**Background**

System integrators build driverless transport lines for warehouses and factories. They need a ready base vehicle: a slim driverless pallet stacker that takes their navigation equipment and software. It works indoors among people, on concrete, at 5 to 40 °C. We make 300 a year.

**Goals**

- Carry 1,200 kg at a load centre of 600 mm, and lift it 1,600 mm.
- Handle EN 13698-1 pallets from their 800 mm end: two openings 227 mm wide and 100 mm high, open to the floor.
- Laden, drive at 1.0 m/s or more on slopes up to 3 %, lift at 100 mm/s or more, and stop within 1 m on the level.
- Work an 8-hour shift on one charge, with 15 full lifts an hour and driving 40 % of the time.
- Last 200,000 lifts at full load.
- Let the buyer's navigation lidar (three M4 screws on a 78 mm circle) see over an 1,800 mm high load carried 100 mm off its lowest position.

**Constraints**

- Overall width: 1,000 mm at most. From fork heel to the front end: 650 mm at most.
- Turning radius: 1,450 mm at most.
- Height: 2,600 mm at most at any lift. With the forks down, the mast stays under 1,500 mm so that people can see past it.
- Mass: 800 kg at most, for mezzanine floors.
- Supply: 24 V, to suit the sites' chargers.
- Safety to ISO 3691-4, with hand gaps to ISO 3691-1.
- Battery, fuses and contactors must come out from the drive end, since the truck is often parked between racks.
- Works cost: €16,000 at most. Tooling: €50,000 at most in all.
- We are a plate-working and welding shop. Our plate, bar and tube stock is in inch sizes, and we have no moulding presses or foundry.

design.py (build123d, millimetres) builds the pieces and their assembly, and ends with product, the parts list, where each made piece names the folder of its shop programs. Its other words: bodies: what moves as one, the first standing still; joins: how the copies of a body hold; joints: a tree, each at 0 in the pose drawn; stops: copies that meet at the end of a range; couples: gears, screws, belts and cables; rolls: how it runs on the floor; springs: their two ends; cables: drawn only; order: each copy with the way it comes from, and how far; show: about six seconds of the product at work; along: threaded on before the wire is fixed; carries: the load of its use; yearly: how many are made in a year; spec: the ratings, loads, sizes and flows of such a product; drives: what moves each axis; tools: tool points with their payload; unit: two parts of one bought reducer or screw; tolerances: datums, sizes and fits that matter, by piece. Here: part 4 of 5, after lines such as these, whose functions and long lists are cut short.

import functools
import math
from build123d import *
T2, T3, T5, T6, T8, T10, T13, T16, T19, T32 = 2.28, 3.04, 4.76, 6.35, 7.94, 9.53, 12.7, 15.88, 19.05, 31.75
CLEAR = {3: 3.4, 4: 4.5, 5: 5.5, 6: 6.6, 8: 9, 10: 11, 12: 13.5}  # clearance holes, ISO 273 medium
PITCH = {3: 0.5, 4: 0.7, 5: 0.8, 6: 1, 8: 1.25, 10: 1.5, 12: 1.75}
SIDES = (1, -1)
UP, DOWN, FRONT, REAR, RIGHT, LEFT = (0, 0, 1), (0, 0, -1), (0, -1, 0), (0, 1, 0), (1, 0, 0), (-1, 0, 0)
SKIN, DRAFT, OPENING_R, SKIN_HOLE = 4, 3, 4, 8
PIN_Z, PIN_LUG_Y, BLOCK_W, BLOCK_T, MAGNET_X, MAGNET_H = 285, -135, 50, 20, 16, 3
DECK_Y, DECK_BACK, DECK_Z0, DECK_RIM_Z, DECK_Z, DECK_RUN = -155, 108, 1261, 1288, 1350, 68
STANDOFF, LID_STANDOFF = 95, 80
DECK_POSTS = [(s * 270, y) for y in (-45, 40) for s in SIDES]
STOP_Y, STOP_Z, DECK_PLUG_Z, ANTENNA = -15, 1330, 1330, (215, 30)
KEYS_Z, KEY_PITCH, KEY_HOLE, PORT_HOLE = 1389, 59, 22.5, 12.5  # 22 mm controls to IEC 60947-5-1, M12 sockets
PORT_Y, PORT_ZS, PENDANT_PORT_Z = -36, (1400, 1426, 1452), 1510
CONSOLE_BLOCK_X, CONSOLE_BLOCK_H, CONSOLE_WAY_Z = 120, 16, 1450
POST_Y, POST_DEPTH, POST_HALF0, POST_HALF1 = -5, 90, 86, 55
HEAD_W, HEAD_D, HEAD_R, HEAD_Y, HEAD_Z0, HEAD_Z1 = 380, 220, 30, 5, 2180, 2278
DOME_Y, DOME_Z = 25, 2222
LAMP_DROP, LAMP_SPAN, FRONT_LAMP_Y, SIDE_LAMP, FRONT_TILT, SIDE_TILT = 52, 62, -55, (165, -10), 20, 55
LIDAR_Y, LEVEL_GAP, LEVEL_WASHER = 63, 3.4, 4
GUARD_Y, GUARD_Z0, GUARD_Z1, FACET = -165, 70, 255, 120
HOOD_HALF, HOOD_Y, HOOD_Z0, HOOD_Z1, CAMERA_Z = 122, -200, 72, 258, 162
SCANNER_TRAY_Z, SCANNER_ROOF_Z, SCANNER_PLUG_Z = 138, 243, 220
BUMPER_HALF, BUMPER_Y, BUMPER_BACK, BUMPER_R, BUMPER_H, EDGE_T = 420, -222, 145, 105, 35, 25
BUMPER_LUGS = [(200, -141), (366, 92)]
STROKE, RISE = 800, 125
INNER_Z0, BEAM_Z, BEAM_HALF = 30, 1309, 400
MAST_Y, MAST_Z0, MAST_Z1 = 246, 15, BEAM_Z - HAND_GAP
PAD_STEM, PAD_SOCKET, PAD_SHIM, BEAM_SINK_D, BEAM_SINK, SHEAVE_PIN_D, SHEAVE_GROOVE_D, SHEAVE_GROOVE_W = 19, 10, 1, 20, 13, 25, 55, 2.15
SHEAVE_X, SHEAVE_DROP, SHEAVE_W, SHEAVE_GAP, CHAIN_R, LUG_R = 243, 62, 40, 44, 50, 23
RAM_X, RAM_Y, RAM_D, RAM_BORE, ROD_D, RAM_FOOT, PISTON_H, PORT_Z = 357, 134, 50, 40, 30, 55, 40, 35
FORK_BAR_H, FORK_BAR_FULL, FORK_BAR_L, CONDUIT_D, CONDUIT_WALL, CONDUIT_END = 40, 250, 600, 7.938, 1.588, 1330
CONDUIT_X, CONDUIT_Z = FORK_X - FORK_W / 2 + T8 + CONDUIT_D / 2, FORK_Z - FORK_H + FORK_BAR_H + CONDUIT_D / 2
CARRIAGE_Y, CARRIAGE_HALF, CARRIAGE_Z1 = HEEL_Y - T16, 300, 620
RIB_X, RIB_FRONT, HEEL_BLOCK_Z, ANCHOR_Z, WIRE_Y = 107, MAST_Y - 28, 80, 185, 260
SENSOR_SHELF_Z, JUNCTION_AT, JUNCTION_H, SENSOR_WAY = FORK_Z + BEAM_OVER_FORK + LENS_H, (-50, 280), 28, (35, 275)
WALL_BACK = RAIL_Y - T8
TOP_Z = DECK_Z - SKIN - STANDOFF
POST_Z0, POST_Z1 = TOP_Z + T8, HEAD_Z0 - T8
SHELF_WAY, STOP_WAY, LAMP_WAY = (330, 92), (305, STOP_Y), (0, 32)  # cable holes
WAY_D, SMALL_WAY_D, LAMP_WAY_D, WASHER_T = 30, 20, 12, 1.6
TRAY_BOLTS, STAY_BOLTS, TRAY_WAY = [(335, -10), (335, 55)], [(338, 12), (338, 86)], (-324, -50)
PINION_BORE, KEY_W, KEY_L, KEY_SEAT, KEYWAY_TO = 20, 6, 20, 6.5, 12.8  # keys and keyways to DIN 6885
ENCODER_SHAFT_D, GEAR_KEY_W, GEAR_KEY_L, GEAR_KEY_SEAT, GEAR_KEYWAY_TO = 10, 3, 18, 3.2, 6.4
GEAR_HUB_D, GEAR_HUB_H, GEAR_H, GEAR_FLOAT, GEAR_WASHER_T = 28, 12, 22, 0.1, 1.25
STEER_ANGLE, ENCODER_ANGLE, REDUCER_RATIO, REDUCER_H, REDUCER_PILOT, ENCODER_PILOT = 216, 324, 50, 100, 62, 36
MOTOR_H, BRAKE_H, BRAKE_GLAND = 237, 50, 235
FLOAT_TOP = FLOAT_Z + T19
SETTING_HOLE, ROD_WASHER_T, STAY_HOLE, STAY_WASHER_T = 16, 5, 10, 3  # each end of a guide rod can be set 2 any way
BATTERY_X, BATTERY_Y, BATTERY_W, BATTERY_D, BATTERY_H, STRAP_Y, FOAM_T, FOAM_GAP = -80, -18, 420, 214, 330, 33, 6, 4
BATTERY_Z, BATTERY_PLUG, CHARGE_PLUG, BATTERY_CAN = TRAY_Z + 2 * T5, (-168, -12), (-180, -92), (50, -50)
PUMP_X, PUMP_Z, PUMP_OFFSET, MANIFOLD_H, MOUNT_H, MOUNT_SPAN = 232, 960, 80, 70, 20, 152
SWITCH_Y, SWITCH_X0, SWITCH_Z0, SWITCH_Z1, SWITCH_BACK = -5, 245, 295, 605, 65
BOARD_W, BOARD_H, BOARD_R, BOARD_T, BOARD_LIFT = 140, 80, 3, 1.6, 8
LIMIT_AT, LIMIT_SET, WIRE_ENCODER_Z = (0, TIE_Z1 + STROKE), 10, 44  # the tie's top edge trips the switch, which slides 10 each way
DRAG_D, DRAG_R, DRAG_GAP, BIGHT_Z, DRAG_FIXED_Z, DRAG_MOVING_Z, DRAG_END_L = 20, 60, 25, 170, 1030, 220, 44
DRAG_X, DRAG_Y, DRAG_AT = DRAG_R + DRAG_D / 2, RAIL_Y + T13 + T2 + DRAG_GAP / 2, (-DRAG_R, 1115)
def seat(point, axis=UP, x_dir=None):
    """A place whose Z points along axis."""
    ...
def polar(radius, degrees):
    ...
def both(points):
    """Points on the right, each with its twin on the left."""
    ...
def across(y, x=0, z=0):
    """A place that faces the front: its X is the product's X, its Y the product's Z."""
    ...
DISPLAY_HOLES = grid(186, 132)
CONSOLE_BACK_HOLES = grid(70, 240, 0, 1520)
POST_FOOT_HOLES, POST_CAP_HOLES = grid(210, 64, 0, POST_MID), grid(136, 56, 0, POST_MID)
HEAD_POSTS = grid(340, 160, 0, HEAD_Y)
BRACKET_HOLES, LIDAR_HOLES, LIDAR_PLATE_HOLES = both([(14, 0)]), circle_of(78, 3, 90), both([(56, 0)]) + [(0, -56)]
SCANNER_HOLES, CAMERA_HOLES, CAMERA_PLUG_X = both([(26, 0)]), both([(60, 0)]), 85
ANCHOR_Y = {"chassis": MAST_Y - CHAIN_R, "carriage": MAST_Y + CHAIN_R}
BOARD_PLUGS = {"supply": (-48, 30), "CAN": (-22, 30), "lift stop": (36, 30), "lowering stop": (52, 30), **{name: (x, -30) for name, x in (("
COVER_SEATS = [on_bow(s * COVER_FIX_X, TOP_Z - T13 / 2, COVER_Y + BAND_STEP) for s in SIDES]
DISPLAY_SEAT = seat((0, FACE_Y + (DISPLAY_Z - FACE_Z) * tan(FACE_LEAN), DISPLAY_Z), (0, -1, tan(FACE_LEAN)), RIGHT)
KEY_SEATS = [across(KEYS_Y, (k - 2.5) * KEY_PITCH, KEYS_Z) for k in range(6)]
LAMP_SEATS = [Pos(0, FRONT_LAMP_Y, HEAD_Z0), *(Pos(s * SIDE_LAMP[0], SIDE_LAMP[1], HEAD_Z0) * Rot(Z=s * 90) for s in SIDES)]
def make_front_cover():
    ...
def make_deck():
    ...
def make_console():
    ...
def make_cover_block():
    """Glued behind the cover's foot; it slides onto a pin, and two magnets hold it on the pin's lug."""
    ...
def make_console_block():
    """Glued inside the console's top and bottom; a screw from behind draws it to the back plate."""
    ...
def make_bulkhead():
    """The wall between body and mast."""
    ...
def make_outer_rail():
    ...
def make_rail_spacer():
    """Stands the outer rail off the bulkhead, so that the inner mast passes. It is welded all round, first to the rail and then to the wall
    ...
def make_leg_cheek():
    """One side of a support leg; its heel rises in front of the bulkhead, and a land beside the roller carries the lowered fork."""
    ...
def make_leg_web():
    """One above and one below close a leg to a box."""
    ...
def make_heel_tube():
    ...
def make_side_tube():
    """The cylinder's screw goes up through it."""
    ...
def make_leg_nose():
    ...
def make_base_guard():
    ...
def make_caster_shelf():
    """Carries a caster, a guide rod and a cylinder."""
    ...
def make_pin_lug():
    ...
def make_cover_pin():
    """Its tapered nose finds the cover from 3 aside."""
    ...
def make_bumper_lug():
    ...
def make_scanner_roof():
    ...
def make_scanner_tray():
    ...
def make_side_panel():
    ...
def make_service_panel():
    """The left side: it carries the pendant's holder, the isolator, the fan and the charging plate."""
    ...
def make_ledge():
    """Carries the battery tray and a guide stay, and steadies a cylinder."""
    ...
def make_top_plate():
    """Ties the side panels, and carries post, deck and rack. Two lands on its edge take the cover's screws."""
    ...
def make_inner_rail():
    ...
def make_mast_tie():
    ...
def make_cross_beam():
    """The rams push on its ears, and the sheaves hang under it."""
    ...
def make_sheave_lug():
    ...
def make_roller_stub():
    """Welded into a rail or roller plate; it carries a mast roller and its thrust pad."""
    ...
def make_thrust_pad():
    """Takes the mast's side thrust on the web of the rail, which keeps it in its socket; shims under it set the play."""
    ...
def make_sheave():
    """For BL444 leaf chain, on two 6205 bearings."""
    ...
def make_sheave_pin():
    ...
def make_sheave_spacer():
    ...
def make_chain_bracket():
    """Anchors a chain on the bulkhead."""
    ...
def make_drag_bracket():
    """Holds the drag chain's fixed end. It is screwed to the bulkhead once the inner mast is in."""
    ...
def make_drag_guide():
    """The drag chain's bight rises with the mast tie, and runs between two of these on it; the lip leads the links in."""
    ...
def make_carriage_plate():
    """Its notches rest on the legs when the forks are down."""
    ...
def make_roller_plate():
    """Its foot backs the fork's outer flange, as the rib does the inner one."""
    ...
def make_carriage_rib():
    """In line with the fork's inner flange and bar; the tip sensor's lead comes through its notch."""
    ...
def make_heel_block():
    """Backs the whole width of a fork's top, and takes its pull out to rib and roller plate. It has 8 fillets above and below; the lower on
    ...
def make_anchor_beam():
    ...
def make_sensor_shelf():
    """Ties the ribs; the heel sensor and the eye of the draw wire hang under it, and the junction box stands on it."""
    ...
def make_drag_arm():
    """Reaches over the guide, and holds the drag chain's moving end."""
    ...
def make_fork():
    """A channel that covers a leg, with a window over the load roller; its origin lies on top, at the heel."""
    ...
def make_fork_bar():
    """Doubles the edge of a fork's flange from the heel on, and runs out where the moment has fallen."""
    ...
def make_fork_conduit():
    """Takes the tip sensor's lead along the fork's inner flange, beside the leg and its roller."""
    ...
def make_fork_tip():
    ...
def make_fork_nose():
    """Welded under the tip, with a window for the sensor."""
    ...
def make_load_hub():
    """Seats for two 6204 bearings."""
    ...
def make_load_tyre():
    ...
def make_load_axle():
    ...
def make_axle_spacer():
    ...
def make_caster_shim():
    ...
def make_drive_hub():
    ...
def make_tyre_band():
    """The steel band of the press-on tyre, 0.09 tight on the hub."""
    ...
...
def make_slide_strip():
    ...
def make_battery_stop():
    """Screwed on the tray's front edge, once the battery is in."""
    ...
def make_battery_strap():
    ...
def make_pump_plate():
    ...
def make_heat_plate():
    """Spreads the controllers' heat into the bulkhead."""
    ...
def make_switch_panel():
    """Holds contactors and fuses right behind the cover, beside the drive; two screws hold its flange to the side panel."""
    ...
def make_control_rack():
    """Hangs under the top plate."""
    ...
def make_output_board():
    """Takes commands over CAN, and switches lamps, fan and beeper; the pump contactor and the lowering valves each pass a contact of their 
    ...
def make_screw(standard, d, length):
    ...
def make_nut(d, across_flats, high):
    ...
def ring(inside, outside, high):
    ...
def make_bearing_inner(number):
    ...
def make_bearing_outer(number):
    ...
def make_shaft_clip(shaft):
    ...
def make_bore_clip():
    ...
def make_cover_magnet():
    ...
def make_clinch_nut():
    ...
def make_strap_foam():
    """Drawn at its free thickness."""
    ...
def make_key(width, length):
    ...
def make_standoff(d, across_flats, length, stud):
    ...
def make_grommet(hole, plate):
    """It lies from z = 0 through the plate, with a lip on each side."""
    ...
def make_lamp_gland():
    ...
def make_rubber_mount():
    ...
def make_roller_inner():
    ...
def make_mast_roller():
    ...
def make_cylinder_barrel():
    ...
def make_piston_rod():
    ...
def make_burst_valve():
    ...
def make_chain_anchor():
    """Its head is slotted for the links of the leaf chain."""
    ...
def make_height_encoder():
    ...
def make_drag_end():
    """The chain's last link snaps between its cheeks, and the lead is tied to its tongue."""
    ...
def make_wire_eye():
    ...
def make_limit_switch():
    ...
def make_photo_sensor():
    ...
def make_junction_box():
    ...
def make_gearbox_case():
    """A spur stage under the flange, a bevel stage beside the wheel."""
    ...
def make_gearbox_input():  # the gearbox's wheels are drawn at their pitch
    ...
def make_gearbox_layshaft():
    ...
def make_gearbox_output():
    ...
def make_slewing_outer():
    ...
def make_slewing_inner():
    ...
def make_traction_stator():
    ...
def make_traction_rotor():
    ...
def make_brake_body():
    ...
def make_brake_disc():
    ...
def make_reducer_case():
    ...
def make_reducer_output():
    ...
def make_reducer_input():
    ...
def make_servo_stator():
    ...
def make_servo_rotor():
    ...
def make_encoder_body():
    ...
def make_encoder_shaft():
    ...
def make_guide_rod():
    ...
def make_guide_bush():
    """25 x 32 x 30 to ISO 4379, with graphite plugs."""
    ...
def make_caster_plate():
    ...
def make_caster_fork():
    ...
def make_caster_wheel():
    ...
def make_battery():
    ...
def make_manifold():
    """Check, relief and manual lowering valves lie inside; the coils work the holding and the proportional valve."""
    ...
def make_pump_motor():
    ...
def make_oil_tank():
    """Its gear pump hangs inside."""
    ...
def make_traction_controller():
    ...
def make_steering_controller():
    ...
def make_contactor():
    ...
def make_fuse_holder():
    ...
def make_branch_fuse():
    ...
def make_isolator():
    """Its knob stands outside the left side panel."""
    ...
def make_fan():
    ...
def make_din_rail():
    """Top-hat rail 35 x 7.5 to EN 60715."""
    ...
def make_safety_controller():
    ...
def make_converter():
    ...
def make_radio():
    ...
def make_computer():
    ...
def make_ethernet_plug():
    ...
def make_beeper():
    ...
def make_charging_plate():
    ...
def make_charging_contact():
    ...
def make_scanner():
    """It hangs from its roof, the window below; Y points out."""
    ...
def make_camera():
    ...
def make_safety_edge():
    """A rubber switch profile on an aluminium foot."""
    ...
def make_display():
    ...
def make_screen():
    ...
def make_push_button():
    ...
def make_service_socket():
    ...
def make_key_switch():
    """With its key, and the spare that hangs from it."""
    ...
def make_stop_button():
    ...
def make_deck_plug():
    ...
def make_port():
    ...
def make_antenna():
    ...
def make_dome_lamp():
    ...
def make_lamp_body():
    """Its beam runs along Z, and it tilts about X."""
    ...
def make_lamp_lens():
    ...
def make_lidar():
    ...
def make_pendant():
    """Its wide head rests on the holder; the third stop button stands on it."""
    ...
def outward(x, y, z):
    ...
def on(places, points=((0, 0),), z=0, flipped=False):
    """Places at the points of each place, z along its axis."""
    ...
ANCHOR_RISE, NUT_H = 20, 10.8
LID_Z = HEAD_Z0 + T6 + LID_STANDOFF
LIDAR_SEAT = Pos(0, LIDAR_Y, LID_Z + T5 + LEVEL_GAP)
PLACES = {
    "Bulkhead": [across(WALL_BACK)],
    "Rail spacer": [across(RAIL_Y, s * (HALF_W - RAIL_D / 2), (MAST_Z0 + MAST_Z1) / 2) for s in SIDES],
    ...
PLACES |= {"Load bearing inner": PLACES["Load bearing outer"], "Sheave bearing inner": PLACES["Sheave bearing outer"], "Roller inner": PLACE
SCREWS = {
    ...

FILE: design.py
    "Bumper bolt": ("ISO4762", 8, 16, on(Pos(Z=GUARD_Z0 - T5), both(BUMPER_LUGS), flipped=True)),
    "Post bolt": ("ISO4762", 8, 20, on(Pos(Z=POST_Z0), POST_FOOT_HOLES)),
    "Deck screw": ("ISO7380", 6, 16, on(Pos(Z=DECK_Z), DECK_POSTS, WASHER_T)),
    "Console back screw": ("ISO7380", 6, 12, on(across(POST_Y), CONSOLE_BACK_HOLES, T3)),
    "Display screw": ("ISO4762", 3, 8, on(DISPLAY_SEAT, DISPLAY_HOLES, -SKIN, True)),
    "Console screw": ("TAPPING", 4.2, 16, [at * seat((-T3, CONSOLE_BLOCK_H / 2, BLOCK_T / 2), LEFT) for at in console_block_seats()]),
    "Head screw": ("ISO4762", 6, 16, on(Pos(Z=HEAD_Z0 + T6), POST_CAP_HOLES)),
    "Lamp bracket screw": ("ISO7380", 5, 8, on(LAMP_SEATS, BRACKET_HOLES, -T2, True)),
    "Lamp pivot screw": ("ISO7380", 5, 10, [at * side for at in LAMP_SEATS for side in outward(LAMP_SPAN / 2 + T2, 0, -LAMP_DROP)]),
    "Lid screw": ("ISO7380", 6, 12, on(Pos(Z=LID_Z + T5), HEAD_POSTS)),
    "Levelling screw": ("ISO7380", 4, 16, on(LIDAR_SEAT, LIDAR_PLATE_HOLES, T6)),
    "Lidar screw": ("ISO4762", 4, 10, on(LIDAR_SEAT, LIDAR_HOLES, T6 + 4)),
    "Cover screw": ("ISO7380", 6, 16, on(COVER_SEATS, z=WASHER_T)),
}
PLACES |= {name: screw[3] for name, screw in SCREWS.items()}


def placed(name, piece):
    return [place * piece for place in PLACES[name]]


def screws(name):
    return placed(name, make_screw(*SCREWS[name][:3]))


if __name__ == "__main__":
    assembly = Compound(children=[
        *placed("Bulkhead", make_bulkhead()),  # Bulkhead
        *placed("Rail spacer", make_rail_spacer()),  # Rail spacer
        *placed("Outer rail", make_outer_rail()),  # Outer rail
        *placed("Leg cheek", make_leg_cheek()),  # Leg cheek
        *placed("Leg web", make_leg_web()),  # Leg web
        *placed("Leg nose", make_leg_nose()),  # Leg nose
        *placed("Heel tube", make_heel_tube()),  # Heel tube
        *placed("Side tube", make_side_tube()),  # Side tube
        *placed("Caster shelf", make_caster_shelf()),  # Caster shelf
        *placed("Rod socket", make_rod_socket()),  # Rod socket
        *placed("Pin lug", make_pin_lug()),  # Pin lug
        *placed("Base guard", make_base_guard()),  # Base guard
        *placed("Bumper lug", make_bumper_lug()),  # Bumper lug
        *placed("Scanner roof", make_scanner_roof()),  # Scanner roof
        *placed("Scanner tray", make_scanner_tray()),  # Scanner tray
        *placed("Side panel", make_side_panel()),  # Side panel
        *placed("Service panel", make_service_panel()),  # Service panel
        *placed("Ledge", make_ledge()),  # Ledge
        *placed("Top plate", make_top_plate()),  # Top plate
        *placed("Mast grommet", make_grommet(WAY_D, T8)),  # Mast grommet
        *placed("Deck grommet", make_grommet(WAY_D, T13)),  # Deck grommet
        *placed("Shelf grommet", make_grommet(SMALL_WAY_D, T13)),  # Shelf grommet
        *placed("Cover pin", make_cover_pin()),  # Cover pin
        *placed("Load hub", make_load_hub()),  # Load hub
        *placed("Load tyre", make_load_tyre()),  # Load tyre
        *placed("Load bearing outer", make_bearing_outer(6204)),  # Load bearing outer
        *placed("Load bearing inner", make_bearing_inner(6204)),  # Load bearing inner
        *placed("Axle spacer", make_axle_spacer()),  # Axle spacer
        *placed("Load axle", make_load_axle()),  # Load axle
        *placed("Axle clip", make_shaft_clip(20)),  # Axle clip
        *placed("Caster shim", make_caster_shim()),  # Caster shim
        *placed("Caster plate", make_caster_plate()),  # Caster plate
        *placed("Caster fork", make_caster_fork()),  # Caster fork
        *placed("Caster wheel", make_caster_wheel()),  # Caster wheel
        *placed("Inner rail", make_inner_rail()),  # Inner rail
        *placed("Mast tie", make_mast_tie()),  # Mast tie
        *placed("Cross beam", make_cross_beam()),  # Cross beam
        *placed("Sheave lug", make_sheave_lug()),  # Sheave lug
        *placed("Roller stub", make_roller_stub()),  # Roller stub
        *placed("Pad shim", ring(20, 28, PAD_SHIM)),  # Pad shim
        *placed("Thrust pad", make_thrust_pad()),  # Thrust pad
        *placed("Mast roller", make_mast_roller()),  # Mast roller
        *placed("Roller inner", make_roller_inner()),  # Roller inner
        *placed("Roller clip", make_shaft_clip(35)),  # Roller clip
        *placed("Sheave", make_sheave()),  # Sheave
        *placed("Sheave bearing outer", make_bearing_outer(6205)),  # Sheave bearing outer
        *placed("Sheave bearing inner", make_bearing_inner(6205)),  # Sheave bearing inner
        *placed("Sheave clip", make_bore_clip()),  # Sheave clip
        *placed("Sheave spacer", make_sheave_spacer()),  # Sheave spacer
        *placed("Sheave pin", make_sheave_pin()),  # Sheave pin
        *placed("Pin clip", make_shaft_clip(25)),  # Pin clip
        *placed("Cylinder barrel", make_cylinder_barrel()),  # Cylinder barrel
        *placed("Piston rod", make_piston_rod()),  # Piston rod
        *placed("Burst valve", make_burst_valve()),  # Burst valve
        *placed("Chain bracket", make_chain_bracket()),  # Chain bracket
        *placed("Chain anchor", make_chain_anchor()),  # Chain anchor
        *placed("Anchor lock nut", make_nut(12, 18, NUT_H)),  # Anchor lock nut
        *placed("Anchor nut", make_nut(12, 18, NUT_H)),  # Anchor nut
        *placed("Height encoder", make_height_encoder()),  # Height encoder
        *placed("Limit switch", make_limit_switch()),  # Limit switch
        *placed("Limit switch nut", make_nut(12, 17, 4)),  # Limit switch nut
        *placed("Carriage plate", make_carriage_plate()),  # Carriage plate
        *placed("Roller plate", make_roller_plate()),  # Roller plate
        *placed("Carriage rib", make_carriage_rib()),  # Carriage rib
        *placed("Heel block", make_heel_block()),  # Heel block
        *placed("Anchor beam", make_anchor_beam()),  # Anchor beam
        *placed("Sensor shelf", make_sensor_shelf()),  # Sensor shelf
        *placed("Junction box", make_junction_box()),  # Junction box
        *placed("Drag arm", make_drag_arm()),  # Drag arm
        *placed("Drag bracket", make_drag_bracket()),  # Drag bracket
        *placed("Drag end", make_drag_end()),  # Drag end
        *placed("Drag guide", make_drag_guide()),  # Drag guide
        *placed("Drag guide standoff", make_standoff(6, 10, DRAG_GAP, 10)),  # Drag guide standoff
        *placed("Fork", make_fork()),  # Fork
        *placed("Fork bar", make_fork_bar()),  # Fork bar
        *placed("Fork conduit", make_fork_conduit()),  # Fork conduit
        *placed("Fork tip", make_fork_tip()),  # Fork tip
        *placed("Fork nose", make_fork_nose()),  # Fork nose
        *placed("Photo sensor", make_photo_sensor()),  # Photo sensor
        *placed("Wire eye", make_wire_eye()),  # Wire eye
        *placed("Guide rod", make_guide_rod()),  # Guide rod
        *placed("Guide stay", make_guide_stay()),  # Guide stay
        *placed("Rod washer", ring(13, 35, ROD_WASHER_T)),  # Rod washer
        *placed("Stay washer", ring(6.4, 17, STAY_WASHER_T)),  # Stay washer
        *placed("Float plate", make_float_plate()),  # Float plate
        *placed("Guide sleeve", make_guide_sleeve()),  # Guide sleeve
        *placed("Guide bush", make_guide_bush()),  # Guide bush
        *placed("Spring seat", make_spring_seat()),  # Spring seat
        *placed("Float spring", make_float_spring()),  # Float spring
        *placed("Spring cap", make_spring_cap()),  # Spring cap
        *placed("Slewing inner ring", make_slewing_inner()),  # Slewing inner ring
        *placed("Slewing outer ring", make_slewing_outer()),  # Slewing outer ring
        *placed("Gearbox case", make_gearbox_case()),  # Gearbox case
        *placed("Gearbox input", make_gearbox_input()),  # Gearbox input
        *placed("Gearbox layshaft", make_gearbox_layshaft()),  # Gearbox layshaft
        *placed("Gearbox output", make_gearbox_output()),  # Gearbox output
        *placed("Drive hub", make_drive_hub()),  # Drive hub
        *placed("Tyre band", make_tyre_band()),  # Tyre band
        *placed("Drive tyre", make_drive_tyre()),  # Drive tyre
        *placed("Traction stator", make_traction_stator()),  # Traction stator
        *placed("Traction rotor", make_traction_rotor()),  # Traction rotor
        *placed("Brake body", make_brake_body()),  # Brake body
        *placed("Brake disc", make_brake_disc()),  # Brake disc
        *placed("Reducer case", make_reducer_case()),  # Reducer case
        *placed("Reducer input", make_reducer_input()),  # Reducer input
        *placed("Reducer output", make_reducer_output()),  # Reducer output
        *placed("Pinion key", make_key(KEY_W, KEY_L)),  # Pinion key
        *placed("Steering pinion", make_steering_pinion()),  # Steering pinion
        *placed("Pinion washer", ring(8.4, 24, 2)),  # Pinion washer
        *placed("Servo stator", make_servo_stator()),  # Servo stator
        *placed("Servo rotor", make_servo_rotor()),  # Servo rotor
        *placed("Encoder body", make_encoder_body()),  # Encoder body
        *placed("Encoder shaft", make_encoder_shaft()),  # Encoder shaft
        *placed("Encoder key", make_key(GEAR_KEY_W, GEAR_KEY_L)),  # Encoder key
        *placed("Encoder gear", make_encoder_gear()),  # Encoder gear
        *placed("Gear washer", ring(4.3, 20, GEAR_WASHER_T)),  # Gear washer
        *placed("Heat plate", make_heat_plate()),  # Heat plate
        *placed("Traction controller", make_traction_controller()),  # Traction controller
        *placed("Steering controller", make_steering_controller()),  # Steering controller
        *placed("Switch panel", make_switch_panel()),  # Switch panel
        *placed("Contactor", make_contactor()),  # Contactor
        *placed("Fuse holder", make_fuse_holder()),  # Fuse holder
        *placed("Steering fuse", make_branch_fuse()),  # Steering fuse
        *placed("Control fuse", make_branch_fuse()),  # Control fuse
        *placed("Isolator", make_isolator()),  # Isolator
        *placed("Fan", make_fan()),  # Fan
        *placed("Battery tray", make_battery_tray()),  # Battery tray
        *placed("Slide strip", make_slide_strip()),  # Slide strip
        *placed("Battery", make_battery()),  # Battery
        *placed("Battery stop", make_battery_stop()),  # Battery stop
        *placed("Battery strap", make_battery_strap()),  # Battery strap
        *placed("Strap foam", make_strap_foam()),  # Strap foam
        *placed("Clinch nut", make_clinch_nut()),  # Clinch nut
        *placed("Rubber mount", make_rubber_mount()),  # Rubber mount
        *placed("Pump plate", make_pump_plate()),  # Pump plate
        *placed("Manifold", make_manifold()),  # Manifold
        *placed("Pump motor", make_pump_motor()),  # Pump motor
        *placed("Oil tank", make_oil_tank()),  # Oil tank
        *placed("Control rack", make_control_rack()),  # Control rack
        *placed("DIN rail", make_din_rail()),  # DIN rail
        *placed("Safety controller", make_safety_controller()),  # Safety controller
        *placed("Converter", make_converter()),  # Converter
        *placed("Radio", make_radio()),  # Radio
        *placed("Computer", make_computer()),  # Computer
        *placed("Ethernet plug", make_ethernet_plug()),  # Ethernet plug
        *placed("Beeper", make_beeper()),  # Beeper
        *placed("Board standoff", make_standoff(3, 5.5, BOARD_LIFT, 5)),  # Board standoff
        *placed("Output board", make_output_board()),  # Output board
        *placed("Charging plate", make_charging_plate()),  # Charging plate
        *placed("Plus contact", make_charging_contact()),  # Plus contact
        *placed("Minus contact", make_charging_contact()),  # Minus contact
        *placed("Pendant holder", make_pendant_holder()),  # Pendant holder
        *placed("Pendant", make_pendant()),  # Pendant
        *placed("Scanner", make_scanner()),  # Scanner
        *placed("Camera", make_camera()),  # Camera
        *placed("Camera hood", make_camera_hood()),  # Camera hood
        *placed("Bumper plate", make_bumper_plate()),  # Bumper plate
        *placed("Bumper rail", make_bumper_rail()),  # Bumper rail
        *placed("Safety edge", make_safety_edge()),  # Safety edge
        *placed("Front cover", make_front_cover()),  # Front cover
        *placed("Cover block", make_cover_block()),  # Cover block
        *placed("Cover magnet", make_cover_magnet()),  # Cover magnet
        *placed("Cover washer", ring(6.4, 18, WASHER_T)),  # Cover washer
        *placed("Standoff", make_standoff(6, 10, STANDOFF, 6)),  # Standoff
        *placed("Deck", make_deck()),  # Deck
        *placed("Stop button", make_stop_button()),  # Stop button
        *placed("Deck plug", make_deck_plug()),  # Deck plug
        *placed("Antenna", make_antenna()),  # Antenna
        *placed("Post foot", make_post_foot()),  # Post foot
        *placed("Post", make_post()),  # Post
        *placed("Post back", make_post_back()),  # Post back
        *placed("Post cap", make_post_cap()),  # Post cap
        *placed("Console back", make_console_back()),  # Console back
        *placed("Console", make_console()),  # Console
        *placed("Console block", make_console_block()),  # Console block
        *placed("Display", make_display()),  # Display
        *placed("Screen", make_screen()),  # Screen
        *placed("Push button", make_push_button()),  # Push button
        *placed("Service socket", make_service_socket()),  # Service socket
        *placed("Key switch", make_key_switch()),  # Key switch
        *placed("Port", make_port()),  # Port
        *placed("Ring nut", make_nut(22, 27, 4)),  # Ring nut
        *placed("Port nut", make_nut(12, 18, 6)),  # Port nut
        *placed("Head floor", make_head_floor()),  # Head floor
        *placed("Lamp gland", make_lamp_gland()),  # Lamp gland
        *placed("Head band", make_head_band()),  # Head band
        *placed("Lid standoff", make_standoff(6, 10, LID_STANDOFF, 6)),  # Lid standoff
        *placed("Head lid", make_head_lid()),  # Head lid
        *placed("Dome lamp", make_dome_lamp()),  # Dome lamp
        *placed("Lamp bracket", make_lamp_bracket()),  # Lamp bracket
        *placed("Lamp body", make_lamp_body()),  # Lamp body
        *placed("Lamp lens", make_lamp_lens()),  # Lamp lens
        *placed("Levelling washer", ring(CLEAR[4], 12, LEVEL_WASHER)),  # Levelling washer
        *placed("Lidar plate", make_lidar_plate()),  # Lidar plate
        *placed("Lidar", make_lidar()),  # Lidar
        *screws("Caster bolt"),  # Caster bolt
        *screws("Rod foot bolt"),  # Rod foot bolt
        *screws("Spring cap bolt"),  # Spring cap bolt
        *screws("Stay screw"),  # Stay screw
        *screws("Stay bolt"),  # Stay bolt
        *screws("Cylinder screw"),  # Cylinder screw
        *screws("Rod screw"),  # Rod screw
        *screws("Chain bracket screw"),  # Chain bracket screw
        *screws("Height encoder screw"),  # Height encoder screw
        *screws("Sensor screw"),  # Sensor screw
        *screws("Junction screw"),  # Junction screw
        *screws("Drag bracket screw"),  # Drag bracket screw
        *screws("Drag end screw"),  # Drag end screw
        *screws("Drag guide screw"),  # Drag guide screw
        *screws("Wheel bolt"),  # Wheel bolt
        *screws("Outer ring screw"),  # Outer ring screw
        *screws("Inner ring screw"),  # Inner ring screw
        *screws("Motor screw"),  # Motor screw
        *screws("Brake screw"),  # Brake screw
        *screws("Reducer screw"),  # Reducer screw
        *screws("Servo screw"),  # Servo screw
        *screws("Pinion screw"),  # Pinion screw
        *screws("Encoder screw"),  # Encoder screw
        *screws("Gear screw"),  # Gear screw
        *screws("Controller screw"),  # Controller screw
        *screws("Switchgear screw"),  # Switchgear screw
        *screws("Side screw"),  # Side screw
        *screws("Isolator screw"),  # Isolator screw
        *screws("Heat plate screw"),  # Heat plate screw
        *screws("Fan screw"),  # Fan screw
        *screws("Tray bolt"),  # Tray bolt
        *screws("Slide screw"),  # Slide screw
        *screws("Stop screw"),  # Stop screw
        *screws("Strap screw"),  # Strap screw
        *screws("Manifold screw"),  # Manifold screw
        *screws("Mount screw"),  # Mount screw
        *screws("Rack unit screw"),  # Rack unit screw
        *screws("DIN rail screw"),  # DIN rail screw
        *screws("Board screw"),  # Board screw
        *screws("Rack screw"),  # Rack screw
        *screws("Charger screw"),  # Charger screw
        *screws("Holder screw"),  # Holder screw
        *screws("Scanner screw"),  # Scanner screw
        *screws("Camera screw"),  # Camera screw
        *screws("Hood screw"),  # Hood screw
        *screws("Edge screw"),  # Edge screw
        *screws("Bumper bolt"),  # Bumper bolt
        *screws("Post bolt"),  # Post bolt
        *screws("Deck screw"),  # Deck screw
        *screws("Console back screw"),  # Console back screw
        *screws("Display screw"),  # Display screw
        *screws("Console screw"),  # Console screw
        *screws("Head screw"),  # Head screw
        *screws("Lamp bracket screw"),  # Lamp bracket screw
        *screws("Lamp pivot screw"),  # Lamp pivot screw
        *screws("Lid screw"),  # Lid screw
        *screws("Levelling screw"),  # Levelling screw
        *screws("Lidar screw"),  # Lidar screw
        *screws("Cover screw"),  # Cover screw
    ])


def lead(d, finish, *corners, body="chassis"):
    """A cable along straight runs with round bends. A corner is (x, y, z), or (x, y, z, body) where it hangs on another body."""
    points, owners = [Vector(*c[:3]) for c in corners], [c[3] if len(c) > 3 else body for c in corners]
    runs = [b - a for a, b in zip(points, points[1:])]
    ways = [run.normalized() for run in runs]
    wanted = [0, *(max(3.3 * d, 15) * math.tan(math.radians(a.get_angle(b)) / 2) + 2 for a, b in zip(ways, ways[1:])), 0]
    room = [min(1, (run.length - 1) / (a + b or 1)) for run, a, b in zip(runs, wanted, wanted[1:])]
    through = [(owners[0], points[0], ways[0])]
    for k in range(1, len(points) - 1):
        back = wanted[k] * min(room[k - 1], room[k])
        through += [(owners[k], points[k] - ways[k - 1] * back, ways[k - 1]), (owners[k], points[k] + ways[k] * back, ways[k])]
    through.append((owners[-1], points[-1], ways[-1]))
    return {"d": d, "finish": finish, "through": [[owner, tuple(point), tuple(way)] for owner, point, way in through]}


def end_of(name, x, y, z, number=1):
    """Where a terminal of a copy lies."""
    return tuple((PLACES[name][number - 1] * Pos(x, y, z)).position)


def ahead(point, dx=0, dy=0, dz=0):
    return point[0] + dx, point[1] + dy, point[2] + dz


def chain(x):
    """Half the width of a leaf chain, from the bulkhead over the sheave to the carriage."""
    fixed, moving = (end_of("Chain anchor", 0, 0, 23, k)[2] for k in (1, 3))
    axle = BEAM_Z - SHEAVE_DROP + RISE
    over = [["inner mast", (x, MAST_Y - polar(CHAIN_R, a)[0], axle + polar(CHAIN_R, a)[1]), (0, *polar(1, 90 - a))] for a in range(0, 181, 45)]
    return {"d": 11, "finish": "blackened steel", "through": [["chassis", (x, ANCHOR_Y["chassis"], fixed), UP], *over, ["carriage", (x, ANCHOR_Y["carriage"], moving), DOWN]]}


def drag_loop(d, finish, before=(), after=()):
    """Hangs between its ends on the bulkhead and the carriage; its bight rises with the inner mast, in its guide."""
    bight = RISE + BIGHT_Z
    loop = [["inner mast", (-DRAG_R, DRAG_Y, bight), DOWN], ["inner mast", (0, DRAG_Y, bight - DRAG_R), RIGHT], ["inner mast", (DRAG_R, DRAG_Y, bight), UP]]
    return {"d": d, "finish": finish, "through": [*before, ["chassis", drag_end(1), DOWN], *loop, ["carriage", drag_end(2), UP], *after]}


def pendant_cable():
    """From the console over the deck's left corner, coiled where it hangs beside the cover."""
    plug, socket = end_of("Port", 0, 0, 16, 4), end_of("Pendant", 0, -88, 16)
    top, foot, turns = Vector(-378, -123, 1250), Vector(-398, -116, 1100), 15
    upper = lead(6, "black rubber", plug, ahead(plug, -22), (-226, -55, 1400), (-250, -75, DECK_Z + 5), (-322, -78, DECK_Z + 5), (-374, -116, DECK_RIM_Z + 6), tuple(top))
    lower = lead(6, "black rubber", tuple(foot), (-414, -96, 960), (-402, -70, 700), (-406, 20, 660), ahead(socket, dz=-120), socket)
    helix = [["chassis", tuple(top + (foot - top) * (k / (4 * turns)) + Vector(*polar(8, 90 * k))), (*polar(1, 90 * k + 90), -0.2)] for k in range(2, 4 * turns - 1)]
    return {**upper, "through": upper["through"] + helix + lower["through"]}


RED, BLACK_LEAD, ORANGE, GREY, YELLOW, GREEN = "#c0281e plastic", "black rubber", "#e07818 plastic", "grey plastic", "#e8c31c plastic", "#2e8b4a plastic"
MM2_70, MM2_35, MM2_16, MM2_6 = 15, 10, 8, 5  # outside diameters of single cores
TRACTION_MINUS, TRACTION_PLUS, *PHASES = (end_of("Traction controller", x, -50, 65) for x in range(-48, 49, 24))
MAIN_IN, MAIN_OUT, PUMP_IN, PUMP_OUT = (end_of("Contactor", 0, y, 68, k) for k in (1, 2) for y in (22, -22))
TRACTION_FUSE_IN, TRACTION_FUSE_OUT, PUMP_FUSE_IN, PUMP_FUSE_OUT = (end_of("Fuse holder", 0, y, 45, k) for k in (1, 2) for y in (28, -28))
STEERING_FUSE_IN, STEERING_FUSE_OUT, CONTROL_FUSE_IN, CONTROL_FUSE_OUT = (end_of(name, 0, y, 33) for name in ("Steering fuse", "Control fuse") for y in (-15, 15))
ISOLATOR_IN, ISOLATOR_OUT = (end_of("Isolator", 0, y, 25) for y in (38, -38))
BATTERY_PLUS, BATTERY_MINUS = (end_of("Battery", BATTERY_PLUG[0] + x, BATTERY_PLUG[1] + 28, BATTERY_H + 19) for x in (-16, 16))
PUMP_PLUS, PUMP_MINUS = (end_of("Pump motor", x, -75, 140) for x in (20, -20))
ETHERNET_END = end_of("Ethernet plug", 0, 0, 38)
OVER_BRAKE, OVER_BATTERY, UNDER_TRAY, DUCT_Y, FRONT_LANE_Y, SCANNER_LANE = 604, 990, 590, 108, -138, (376, -42)
traction_plug = lambda x: end_of("Traction controller", x, 45, 62)
steering_plug = lambda x, y: end_of("Steering controller", x, y, 50)
module = lambda name, x, y: end_of(name, x, y, 110)
safety = lambda slot, row: module("Safety controller", 8 * slot - 48, 34 * row)
computer = lambda x, y: end_of("Computer", x, y, 33)
coil = lambda k, dx=0, drop=0: end_of("Contactor", dx, -45 - drop, 27, k)
junction = lambda x, y: end_of("Junction box", x, y, JUNCTION_H)
drag_end = lambda k, up=0: end_of("Drag end", 0, up, DRAG_D / 2, k)
board = lambda plug, dx=0: end_of("Output board", BOARD_PLUGS[plug][0] + dx, BOARD_PLUGS[plug][1], BOARD_T + 8)


def down_the_duct(start, x, y=DUCT_Y, out=22):
    """From a terminal on the rack, under the rack's edge, to the duct behind the battery."""
    return start, ahead(start, dy=-out), (x, start[1] - out, OVER_BATTERY), (x, y, OVER_BATTERY)


def safety_duct(slot, z, y=DUCT_Y):
    """From the safety controller's lower row down the duct to z, each slot in its own lane."""
    x = 10 * slot - 205
    return *down_the_duct(safety(slot, -1), x, y, 34), (x, y, z)


def safety_across(slot, x):
    """From the safety controller's upper row to the right as far as x, each slot in its own lane."""
    start, y = safety(slot, 1), 7 * slot - 128
    return start, (start[0], y, start[2]), (x, y, start[2])


def down_the_side(x, y, z):
    """Past the right end of the battery tray, down to z."""
    return (x, y, 1110), (x, y, z)


def up_the_post(x, y):
    return (x, y, TOP_Z - 22), (x, y, POST_Z0 + 60)


def over_the_axis(lane, end, way=UP):
    """Over the steering axis, where a lead twists, down to the steering head."""
    turn = tuple(Vector(end) + Vector(way) * 30)
    return (lane, 0, OVER_BRAKE + 6), (*turn[:2], OVER_BRAKE, "steering head"), *([] if way == UP else [(*turn, "steering head")]), (*end, "steering head")


def motor_lead(d, finish, start, lane, end):
    y = 57 - lane
    return lead(d, finish, start, (start[0], y, start[2]), (start[0], y, OVER_BRAKE), (lane, y, OVER_BRAKE), *over_the_axis(lane, end))

def charging_lead(finish, aside):
    start, end, (x, y) = end_of("Battery", CHARGE_PLUG[0] - 22, CHARGE_PLUG[1] + aside, BATTERY_H + 13), end_of("Charging plate", 0, aside, -10), TRAY_WAY
    return lead(MM2_35, finish, start, (x, *start[1:]), (x, start[1], 900), (x, y + aside, 720), (x, y + aside, end[2]), (x, *end[1:]), end)


def lamp_lead(k, lane):
    start, hole, end = board("lamps", lane / 3), end_of("Lamp bracket", *LAMP_WAY, 0, k), end_of("Lamp body", 0, 0, -25, k)
    y = start[1] - 88 + 0.7 * lane
    return lead(3.5, BLACK_LEAD, start, (start[0], y, start[2]), (lane, y, start[2] + 30), *up_the_post(lane, 22), (lane, 22, HEAD_Z0 + 52), ahead(hole, dz=52), ahead(hole, dz=-18), end)


def dome_lead(k, plug, lane):
    start, end = board(plug), end_of("Dome lamp", 0, 0, -20, k)
    y = start[1] - 77 + lane / 7
    return lead(3.5, BLACK_LEAD, start, (start[0], y, start[2]), (lane, y, start[2] + 22), *up_the_post(lane, DOME_Y), (lane, DOME_Y, DOME_Z), end)


def scanner_lead(k, s):
    start, (x, y) = end_of("Scanner", 0, -52, SCANNER_PLUG_Z - SCANNER_ROOF_Z, k), SCANNER_LANE
    top = [*safety_across(3, 341), (x, y, 1110)] if s > 0 else [safety(0, -1), ahead(safety(0, -1), dy=-24), (-x, y, safety(0, -1)[2])]
    return lead(6, YELLOW, *top, (s * x, y, start[2]), (s * 335, -15, start[2]), ahead(start, -s * 52, 52), start)


def stop_lead(k, s):
    x = s * STOP_WAY[0]
    top = [*safety_across(8, x), (x, STOP_Y, TOP_Z - 36)] if s > 0 else [ahead(safety(0, 1), dy=4, dz=7)]
    return lead(4, YELLOW, *top, end_of("Stop button", 0, 0, -52, k), end_of("Stop button", 0, 0, -34, k))


def key_lead(k, end, *start):
    """Through the post's front to a control in the console's key band."""
    x = 10 * k - 25
    return lead(3, GREY, *start, (x, 45, 1442), (x, POST_Y - 18, 1442), (KEY_SEATS[k].position.X, POST_Y - 22, KEYS_Z + 14), ahead(end, dy=16), end)


def through_the_shelf(port, lane, drop):
    """From a port of the junction box down through the sensor shelf's grommet."""
    over, under = ahead(port, dz=20), end_of("Shelf grommet", *lane, -drop, 2)
    return port, over, (*under[:2], over[2]), under


def fork_lead(k, s):
    """From the junction box through the shelf and the rib's notch, and along the fork in its conduit."""
    end, y, low = end_of("Photo sensor", 0, -10, 10, k), CARRIAGE_Y - 24, CONDUIT_Z + 2 * RISE
    return lead(3.5, GREY, *through_the_shelf(junction(s * 7, 20), (3, -3 * s), 28), (s * 70, y - 8, low + 35), (s * 75, y, low), (s * CONDUIT_X, y, low), (s * CONDUIT_X, CONDUIT_END + 20, low),
                ahead(end, dy=-45), end, body="carriage")


def hose(k, s):
    start, end = end_of("Manifold", s * 84, 10, -5), end_of("Burst valve", 0, 0, 34, k)
    crossing = [(start[0], 154, 730), (-304, 154, 730)] if s < 0 else [(304, 128, 700)]
    return lead(12, BLACK_LEAD, start, ahead(start, dz=-150), *crossing, (s * 304, 136, 410), (s * 252, RAM_Y, 330), (s * 252, RAM_Y, end[2]), end)


# Rails, all 24 V from the battery (230 Ah):
#   trunk, 235 A when it lifts and drives, 400 A for seconds: the battery's 300 A fuse, 350 A plug, 400 A isolator, 300 A main contactor; 70 mm2 out and back
#   traction, 200 A fuse: traction controller (75 A, 200 A for seconds); 35 mm2, 16 mm2 phases
#   pump, 200 A fuse: pump contactor and pump motor (140 A); 35 mm2
#   steering, 40 A fuse: steering controller (20 A, 60 A for seconds; servo and its encoder); 6 mm2
#   charging, 100 A: two cores of 35 mm2 from the contact plate to the battery's own fused port, which keeps the contacts dead until the truck has docked
#   control, 15 A fuse ahead of the main contactor, and the converter (10 A, of which 8 are drawn), enabled by the key switch: computer, radio, safety controller, output board
# Safety controller, in: both scanners, safety edge, three stop buttons, the pendant's enabling and jog keys, reset button, limit switch, fork sensors,
#   the encoders of motor, steering and fork height, and the mirror contacts of both contactors. By Ethernet it gives the computer all of these and takes its requests.
#   It picks the scanners' fields by speed, direction and steering angle, and allows 1.0 m/s, or 0.3 m/s with the forks leading or over 300 up. A warning field slows the truck.
# Safety controller, out, each on its own lead: safe torque off of both controllers, the brake's coil (1.3 A), the main contactor's coil, lift stop and lowering stop.
#   A protective field stops the truck on a watched ramp; then torque goes off and the brake closes. Stop buttons, safety edge and any fault also drop the main contactor.
#   A contactor whose mirror contact has not closed bars the next start. The controllers precharge from their logic supply before the main contactor closes.
#   The limit switch opens the lift stop alone, so that the forks still come down.
# Output board: projector lamps, the left and the right signal lamp each on its own, fan, beeper; the pump contactor's coil behind the lift stop, the lowering valves behind the lowering stop.
# Computer: display, buttons, lidar, camera; on CAN both controllers, the board and the battery.
# Leads to sensors, lamps and coils have all their cores in one sheath; the CAN leads also carry the 24 V of the controllers' logic.
CABLES = [
    *(chain(s * SHEAVE_X + t * 5.5) for s in SIDES for t in SIDES),
    *(hose(k, s) for k, s in zip((1, 2), SIDES)),
    lead(1, "steel", end_of("Height encoder", 0, WIRE_Y - WALL_BACK, 38), (*end_of("Wire eye", 0, 0, 14), "carriage")),
    # trunk and charging
    lead(MM2_70, RED, BATTERY_PLUS, ahead(BATTERY_PLUS, dy=52), (ISOLATOR_IN[0], 50, BATTERY_PLUS[2]), ahead(ISOLATOR_IN, dz=50), ISOLATOR_IN),
    lead(MM2_70, RED, ISOLATOR_OUT, (*ISOLATOR_OUT[:2], 700), (-362, -82, 690), (-362, -82, UNDER_TRAY), (-270, -120, UNDER_TRAY), (170, -120, UNDER_TRAY), ahead(MAIN_IN, -45, -4), MAIN_IN),
    lead(MM2_70, BLACK_LEAD, BATTERY_MINUS, (BATTERY_MINUS[0], 136, BATTERY_MINUS[2]), (BATTERY_MINUS[0], 136, 860), (85, 136, 680), (85, 110, 560), (85, 92, TRACTION_MINUS[2]), ahead(TRACTION_MINUS, dy=-3)),
    *(charging_lead(finish, aside) for finish, aside in ((RED, 6), (BLACK_LEAD, -6))),
    # traction, pump and steering
    *(lead(MM2_35, RED, MAIN_OUT, (end[0], MAIN_OUT[1], MAIN_OUT[2] - 25), end) for end in (TRACTION_FUSE_IN, PUMP_FUSE_IN)),
    lead(MM2_35, RED, TRACTION_FUSE_OUT, (230, TRACTION_FUSE_OUT[1], 420), (230, 50, 405), ahead(TRACTION_PLUS, dz=-55), TRACTION_PLUS),
    lead(MM2_35, RED, PUMP_FUSE_OUT, ahead(PUMP_IN, dz=22), PUMP_IN),
    lead(MM2_35, RED, PUMP_OUT, (362, -80, PUMP_OUT[2]), (362, -80, 1050), ahead(PUMP_PLUS, 35, -20, -45), PUMP_PLUS),
    lead(MM2_35, BLACK_LEAD, TRACTION_MINUS, ahead(TRACTION_MINUS, 0, -4, 45), (150, 98, 580), (108, 118, 640), (108, 118, 900), (65, 125, 970), (65, 125, 1048), (65, 20, 1048), ahead(PUMP_MINUS, -40, -10, -45), PUMP_MINUS),
    lead(MM2_6, RED, MAIN_OUT, ahead(MAIN_OUT, 34, 0, -8), STEERING_FUSE_IN),
    lead(MM2_6, RED, STEERING_FUSE_OUT, (322, -34, SWITCH_Z1 + 5), (318, 70, SWITCH_Z1 + 5), (296, 90, 385), (60, 146, 385), (-170, 88, 420), ahead(steering_plug(30, -35), dy=-22), steering_plug(30, -35)),
    lead(MM2_6, BLACK_LEAD, TRACTION_MINUS, ahead(TRACTION_MINUS, dz=-60), (60, 134, 404), (-60, 134, 404), (-200, 80, 410), ahead(steering_plug(0, -35), dy=-22), steering_plug(0, -35)),
    # the drive unit
    *(motor_lead(MM2_16, ORANGE, phase, lane, end_of("Traction stator", 2.2 * lane, -87, 213)) for phase, lane in zip(PHASES, (-10, 0, 10))),
    lead(5, GREEN, traction_plug(-18), (197, 38, traction_plug(0)[2]), (150, 38, OVER_BRAKE), (18, 38, OVER_BRAKE), *over_the_axis(18, end_of("Traction stator", 32, -68, 205))),
    *(lead(d, finish, steering_plug(x, 35), ahead(steering_plug(x, 35), dy=-50), (x - 240, -42, FLOAT_TOP + REDUCER_H + z), (*end_of("Servo stator", out + 24, 0, z), "float"), (*end_of("Servo stator", out, 0, z), "float"))
      for d, finish, x, out, z in ((7, ORANGE, -30, 44, 91), (5, GREEN, 0, 42, 118))),
    # control supply
    lead(MM2_6, RED, MAIN_IN, ahead(MAIN_IN, 40, 0, -20), CONTROL_FUSE_IN),
    lead(MM2_6, RED, module("Converter", -16, -34), ahead(module("Converter", -16, -34), dy=-44), (-130, -62, 1098), (200, -46, 1070), (358, -46, 1070), (358, -46, 600), CONTROL_FUSE_OUT),
    lead(MM2_6, BLACK_LEAD, module("Converter", -8, -34), ahead(module("Converter", -8, -34), dy=-20), (-168, -38, 1060), (-205, -30, 1003), (-205, 8, 1003), ahead(BATTERY_MINUS, dx=8, dy=4)),
    *(lead(4, RED, module("Converter", x, 34), ahead(module("Converter", x, 34), dy=-16), ahead(end, dy=-16), end) for x, end in ((-8, safety(12, 1)), (8, module("Radio", -6, 34)))),
    lead(5, RED, module("Converter", 4, -34), ahead(module("Converter", 4, -34), dy=-20), (-168, -30, 1102), (-200, 0, 1108), (board("supply")[0], 0, 1108), ahead(board("supply"), dy=-35), board("supply")),
    lead(5, RED, module("Converter", 16, -34), ahead(module("Converter", 16, -34), dy=-20), (-120, -38, 1078), ahead(computer(-64, -63), dz=-20), computer(-64, -63)),
    lead(5, GREEN, module("Radio", 0, -34), ahead(module("Radio", 0, -34), dy=-20), (-90, -38, 1078), ahead(computer(-56, -63), dz=-20), computer(-56, -63)),
    # CAN
    lead(5, GREY, board("CAN"), ahead(board("CAN"), dy=-50), (-60, 24, 1068), ahead(computer(-34, -63), dz=-24), computer(-34, -63)),
    lead(5, GREY, computer(-26, -63), (-26, 59, 1020), (-30, 20, 1014), end_of("Battery", *BATTERY_CAN, BATTERY_H + 40), end_of("Battery", *BATTERY_CAN, BATTERY_H + 14)),
    lead(5, GREY, computer(4, -63), (14, 59, OVER_BATTERY), (14, DUCT_Y, OVER_BATTERY), (14, DUCT_Y, 860), (135, 104, 760), (135, 104, 632), ahead(traction_plug(16), dy=-18, dz=35), ahead(traction_plug(16), dy=-18), traction_plug(16)),
    lead(5, GREY, computer(26, -63), (36, 59, OVER_BATTERY), (36, 120, OVER_BATTERY), (36, 120, 860), (-208, 120, 700), (-208, 120, 620), ahead(steering_plug(24, 35), dy=-22, dz=45), ahead(steering_plug(24, 35), dy=-22), steering_plug(24, 35)),
    # into the safety controller
    *(make(k, s) for make in (scanner_lead, stop_lead) for k, s in zip((1, 2), SIDES)),
    lead(5, YELLOW, *safety_duct(1, 780), (-284, DUCT_Y, 680), (-284, DUCT_Y, 610), (-SHELF_WAY[0], SHELF_WAY[1], 440), (-SHELF_WAY[0], SHELF_WAY[1], 50),
         (-370, BUMPER_BACK + 18, 50), (-BUMPER_HALF - 14, BUMPER_BACK + 18, 50), (-BUMPER_HALF - 14, BUMPER_BACK, 50)),  # safety edge
    lead(5, GREEN, *safety_duct(4, 665), (-20, DUCT_Y, OVER_BRAKE + 6), *over_the_axis(-20, end_of("Traction stator", -32, -68, 205))),  # motor encoder
    lead(5, GREEN, *safety_across(7, 150), (150, FRONT_LANE_Y, 1090), (150, FRONT_LANE_Y, 540), (100, -132, 500), (100, -120, 445), (*end_of("Encoder body", 12, 0, 116), "float"), (*end_of("Encoder body", 12, 0, 64), "float")),
    lead(5, GREEN, *safety_duct(5, 700), (-110, DUCT_Y, 660), (-110, 150, 600), (-110, 152, 330), (-95, 146, WIRE_ENCODER_Z), (0, 128, WIRE_ENCODER_Z), end_of("Height encoder", 0, -16, 0)),
    lead(4, YELLOW, *safety_duct(7, 930), (-50, DUCT_Y - 6, 950), (0, DUCT_Y - 6, LIMIT_AT[1]), end_of("Limit switch", 0, 0, 55)),
    lead(5, YELLOW, *safety_across(11, -34), (-34, 20, safety(0, 1)[2]), (-34, 20, 1460), (-34, POST_Y - 18, 1460), (-110, POST_Y - 18, 1465), end_of("Port", 0, 0, -40, 4), end_of("Port", 0, 0, -13, 4)),
    pendant_cable(),
    key_lead(3, end_of("Push button", 0, 0, -36, 4), *safety_across(10, 25), (25, 20, safety(0, 1)[2]), (25, 20, 1330)),  # reset
    lead(4, YELLOW, *safety_across(4, 333), *down_the_side(366, -58, 330), (366, -58, 280), coil(2, 4, 20), coil(2, 4)),  # the pump contactor's mirror contact
    lead(5, GREEN, *safety_across(9, 48), (48, 18, safety(0, 1)[2]), (48, 18, POST_Z0 + 35), (*ETHERNET_END[:2], POST_Z0 + 35), ETHERNET_END),  # Ethernet
    # out of the safety controller
    lead(5, YELLOW, *safety_across(5, 325), *down_the_side(358, -58, 500), coil(1, drop=20), coil(1)),  # the main contactor's coil and mirror contact
    lead(4, YELLOW, *safety_duct(6, 760), (122, DUCT_Y - 6, 690), (122, DUCT_Y - 6, 610), ahead(traction_plug(-4), dy=-16, dz=25), ahead(traction_plug(-4), dy=-16), traction_plug(-4)),  # safe torque off
    lead(4, YELLOW, *safety_duct(2, 620), ahead(steering_plug(36, 35), dy=-18, dz=35), ahead(steering_plug(36, 35), dy=-18), steering_plug(36, 35)),  # safe torque off
    lead(5, YELLOW, *safety_duct(3, 650), (-34, DUCT_Y - 16, OVER_BRAKE - 4), *over_the_axis(-34, end_of("Brake body", *polar(68, BRAKE_GLAND), 34), (*polar(1, BRAKE_GLAND), 0))),  # the brake's coil
    *(lead(4, YELLOW, safety(slot, -1), ahead(safety(slot, -1), dy=-24), (board(plug)[0], safety(slot, -1)[1] - 24, board(plug)[2]), board(plug)) for slot, plug in ((10, "lift stop"), (12, "lowering stop"))),
    # the board's outputs
    *(lamp_lead(k, lane) for k, lane in ((1, 0), (2, 6), (3, -6))),
    dome_lead(1, "right signal", 14), dome_lead(2, "left signal", -14),
    lead(4, GREY, *down_the_duct(board("fan"), -214, 118), (-214, 118, 880), (-296, 118, 740), (-296, 118, 620), (-340, 100, 590), end_of("Fan", 0, 65, 14), end_of("Fan", 0, 40, 14)),
    lead(4, GREY, board("pump"), ahead(board("pump"), dy=-66), (60, 6, 1030), (150, -66, 1030), (373, -66, 1030), (373, -66, 272), coil(2, -4, 28), coil(2, -4)),
    *(lead(4, GREY, board("valve", x / 16), ahead(board("valve", x / 16), dy=-56 + x / 12), (60, 16 + x / 12, 1034), end_of("Manifold", x, -80, MANIFOLD_H + 32 + x / 8), end_of("Manifold", x, -80, MANIFOLD_H + 6)) for x in (-32, 32)),
    lead(3, GREY, board("beeper"), ahead(board("beeper"), dy=-18), end_of("Beeper", -45, -14, 18), end_of("Beeper", -17, -14, 18)),
    # camera, lidar, console and antenna
    lead(5, GREEN, end_of("Camera", CAMERA_PLUG_X, 0, -14), (CAMERA_PLUG_X, -133, CAMERA_Z), (140, -133, 205), (215, -146, 225), (215, -140, 400), (165, FRONT_LANE_Y, 520), (165, FRONT_LANE_Y, 1050),
         (100, -100, 1075), ahead(computer(60, -63), dz=-22), computer(60, -63)),
    lead(5, GREEN, computer(0, 63), ahead(computer(0, 63), dz=60), (0, 56, HEAD_Z0 + 40), (0, LIDAR_Y, HEAD_Z0 + 70), end_of("Lidar", 0, 0, -14)),
    lead(5, GREEN, computer(-30, 63), (-20, 59, 1435), (-20, POST_Y - 20, 1435), (-20, POST_Y - 16, 1480), end_of("Display", 0, -44, -38)),
    *(key_lead(k, end, computer(24 + 2 * k, 63), (34 + 2 * k, 59, 1300)) for k, end in [*((n, end_of("Push button", 0, 0, -36, n + 1)) for n in range(3)), (4, end_of("Service socket", 0, 0, -30))]),
    lead(4, RED, module("Converter", 0, 34), ahead(module("Converter", 0, 34), dy=-26), (34, -44, 1190), (34, 20, 1190), (34, 20, 1448), (34, POST_Y - 16, 1448), (KEY_SEATS[5].position.X, POST_Y - 22, KEYS_Z + 18),
         end_of("Key switch", 0, 0, -52), end_of("Key switch", 0, 0, -36)),
    *(lead(3, GREY, computer(-4 + 4 * k, 63), (6 + 4 * k, 59, 1452 + 4 * k), (6 + 4 * k, POST_Y - 16, 1452 + 4 * k), (110, PORT_Y + 8, 1446), end_of("Port", 0, 0, -32, k), end_of("Port", 0, 0, -13, k)) for k in (1, 2, 3)),
    lead(3, BLACK_LEAD, module("Radio", 6, 34), ahead(module("Radio", 6, 34), dy=-18), (-150, -36, 1228), (-150, -36, 1290), (170, -43, 1290), (*ANTENNA, 1300), end_of("Antenna", 0, 0, -13)),
    # from the forks to the safety controller
    drag_loop(DRAG_D, "black plastic"),
    drag_loop(8, GREY, lead(8, GREY, *down_the_duct(safety(8, -1), -120, 128, 34), (DRAG_AT[0], 128, DRAG_AT[1]), (DRAG_AT[0], DRAG_Y, DRAG_AT[1]), drag_end(1))["through"][:-1],
              lead(8, GREY, drag_end(2), drag_end(2, 80), (*junction(0, 0)[:2], drag_end(2, 80)[2]), junction(0, 0), body="carriage")["through"][1:]),
    *(fork_lead(k, s) for k, s in zip((1, 2), SIDES)),
    lead(3.5, GREY, *through_the_shelf(junction(-7, -20), (-3, 0), 14), end_of("Photo sensor", 0, -28, 10, 3), end_of("Photo sensor", 0, -10, 10, 3), body="carriage"),
]


# ---------------------------------------------------------------- the product
def every(*names):
    return [f"{name}-{k + 1}" for name in names for k in range(len(PLACES[name]))]


def some(name, *numbers):
    return [f"{name}-{k}" for k in numbers]


def joined(how, copies, others):
    """Joins the copies to the others, in even shares."""
    count = max(len(copies), len(others))
    return [[copies[k * len(copies) // count], others[k * len(others) // count], how] for k in range(count)]


def put(copies, way=UP, travel=100):
    return {"put": copies, "from": way, "travel": travel}


def axial(copies, travel, sign=1):
    """Steps that bring the copies in along their own Z."""
    ways = {}
    for copy in copies:
        name, _, number = copy.rpartition("-")
        way = Plane(PLACES[name][int(number) - 1]).z_dir * sign
        ways.setdefault(tuple(round(v, 6) + 0 for v in way), []).append(copy)
    return [put(group, way, travel) for way, group in ways.items()]


def driven(*names, travel=None):
    return [step for name in names for step in axial(every(name), travel or SCREWS[name][2] + 3)]


def from_front(copies, *moves):
    """In through the open front, then to their place."""
    return {"put": copies, "path": [*moves, (0, -400, 0)]}


def group(name, *steps):
    return {"group": name, "steps": [{"put": steps[0]}, *steps[1:]]}


def tapped(d, points, z0, z1, plane=Plane.XY, pitch=None):
    return [{"male": False, "d": d, "pitch": pitch or PITCH[d], "from": tuple(plane.from_local_coords((*p, z0))), "to": tuple(plane.from_local_coords((*p, z1)))} for p in points]


def stud(d, z0, z1, pitch=None):
    return [{"male": True, "d": d, "pitch": pitch or PITCH[d], "from": (0, 0, z0), "to": (0, 0, z1)}]


def unit(name, finish, grams, threads=None, material="steel", **more):
    return {"bought": name, "finish": finish, "material": material, "grams": grams, **({"threads": threads} if threads else {}), **more}


def origin(name, number=1):
    return tuple(PLACES[name][number - 1].position)


S355, S235, BLACK, ZINC, AXIS = "structural steel S355", "mild steel S235", "#26282c paint", "zinc steel", [(0, 0)]
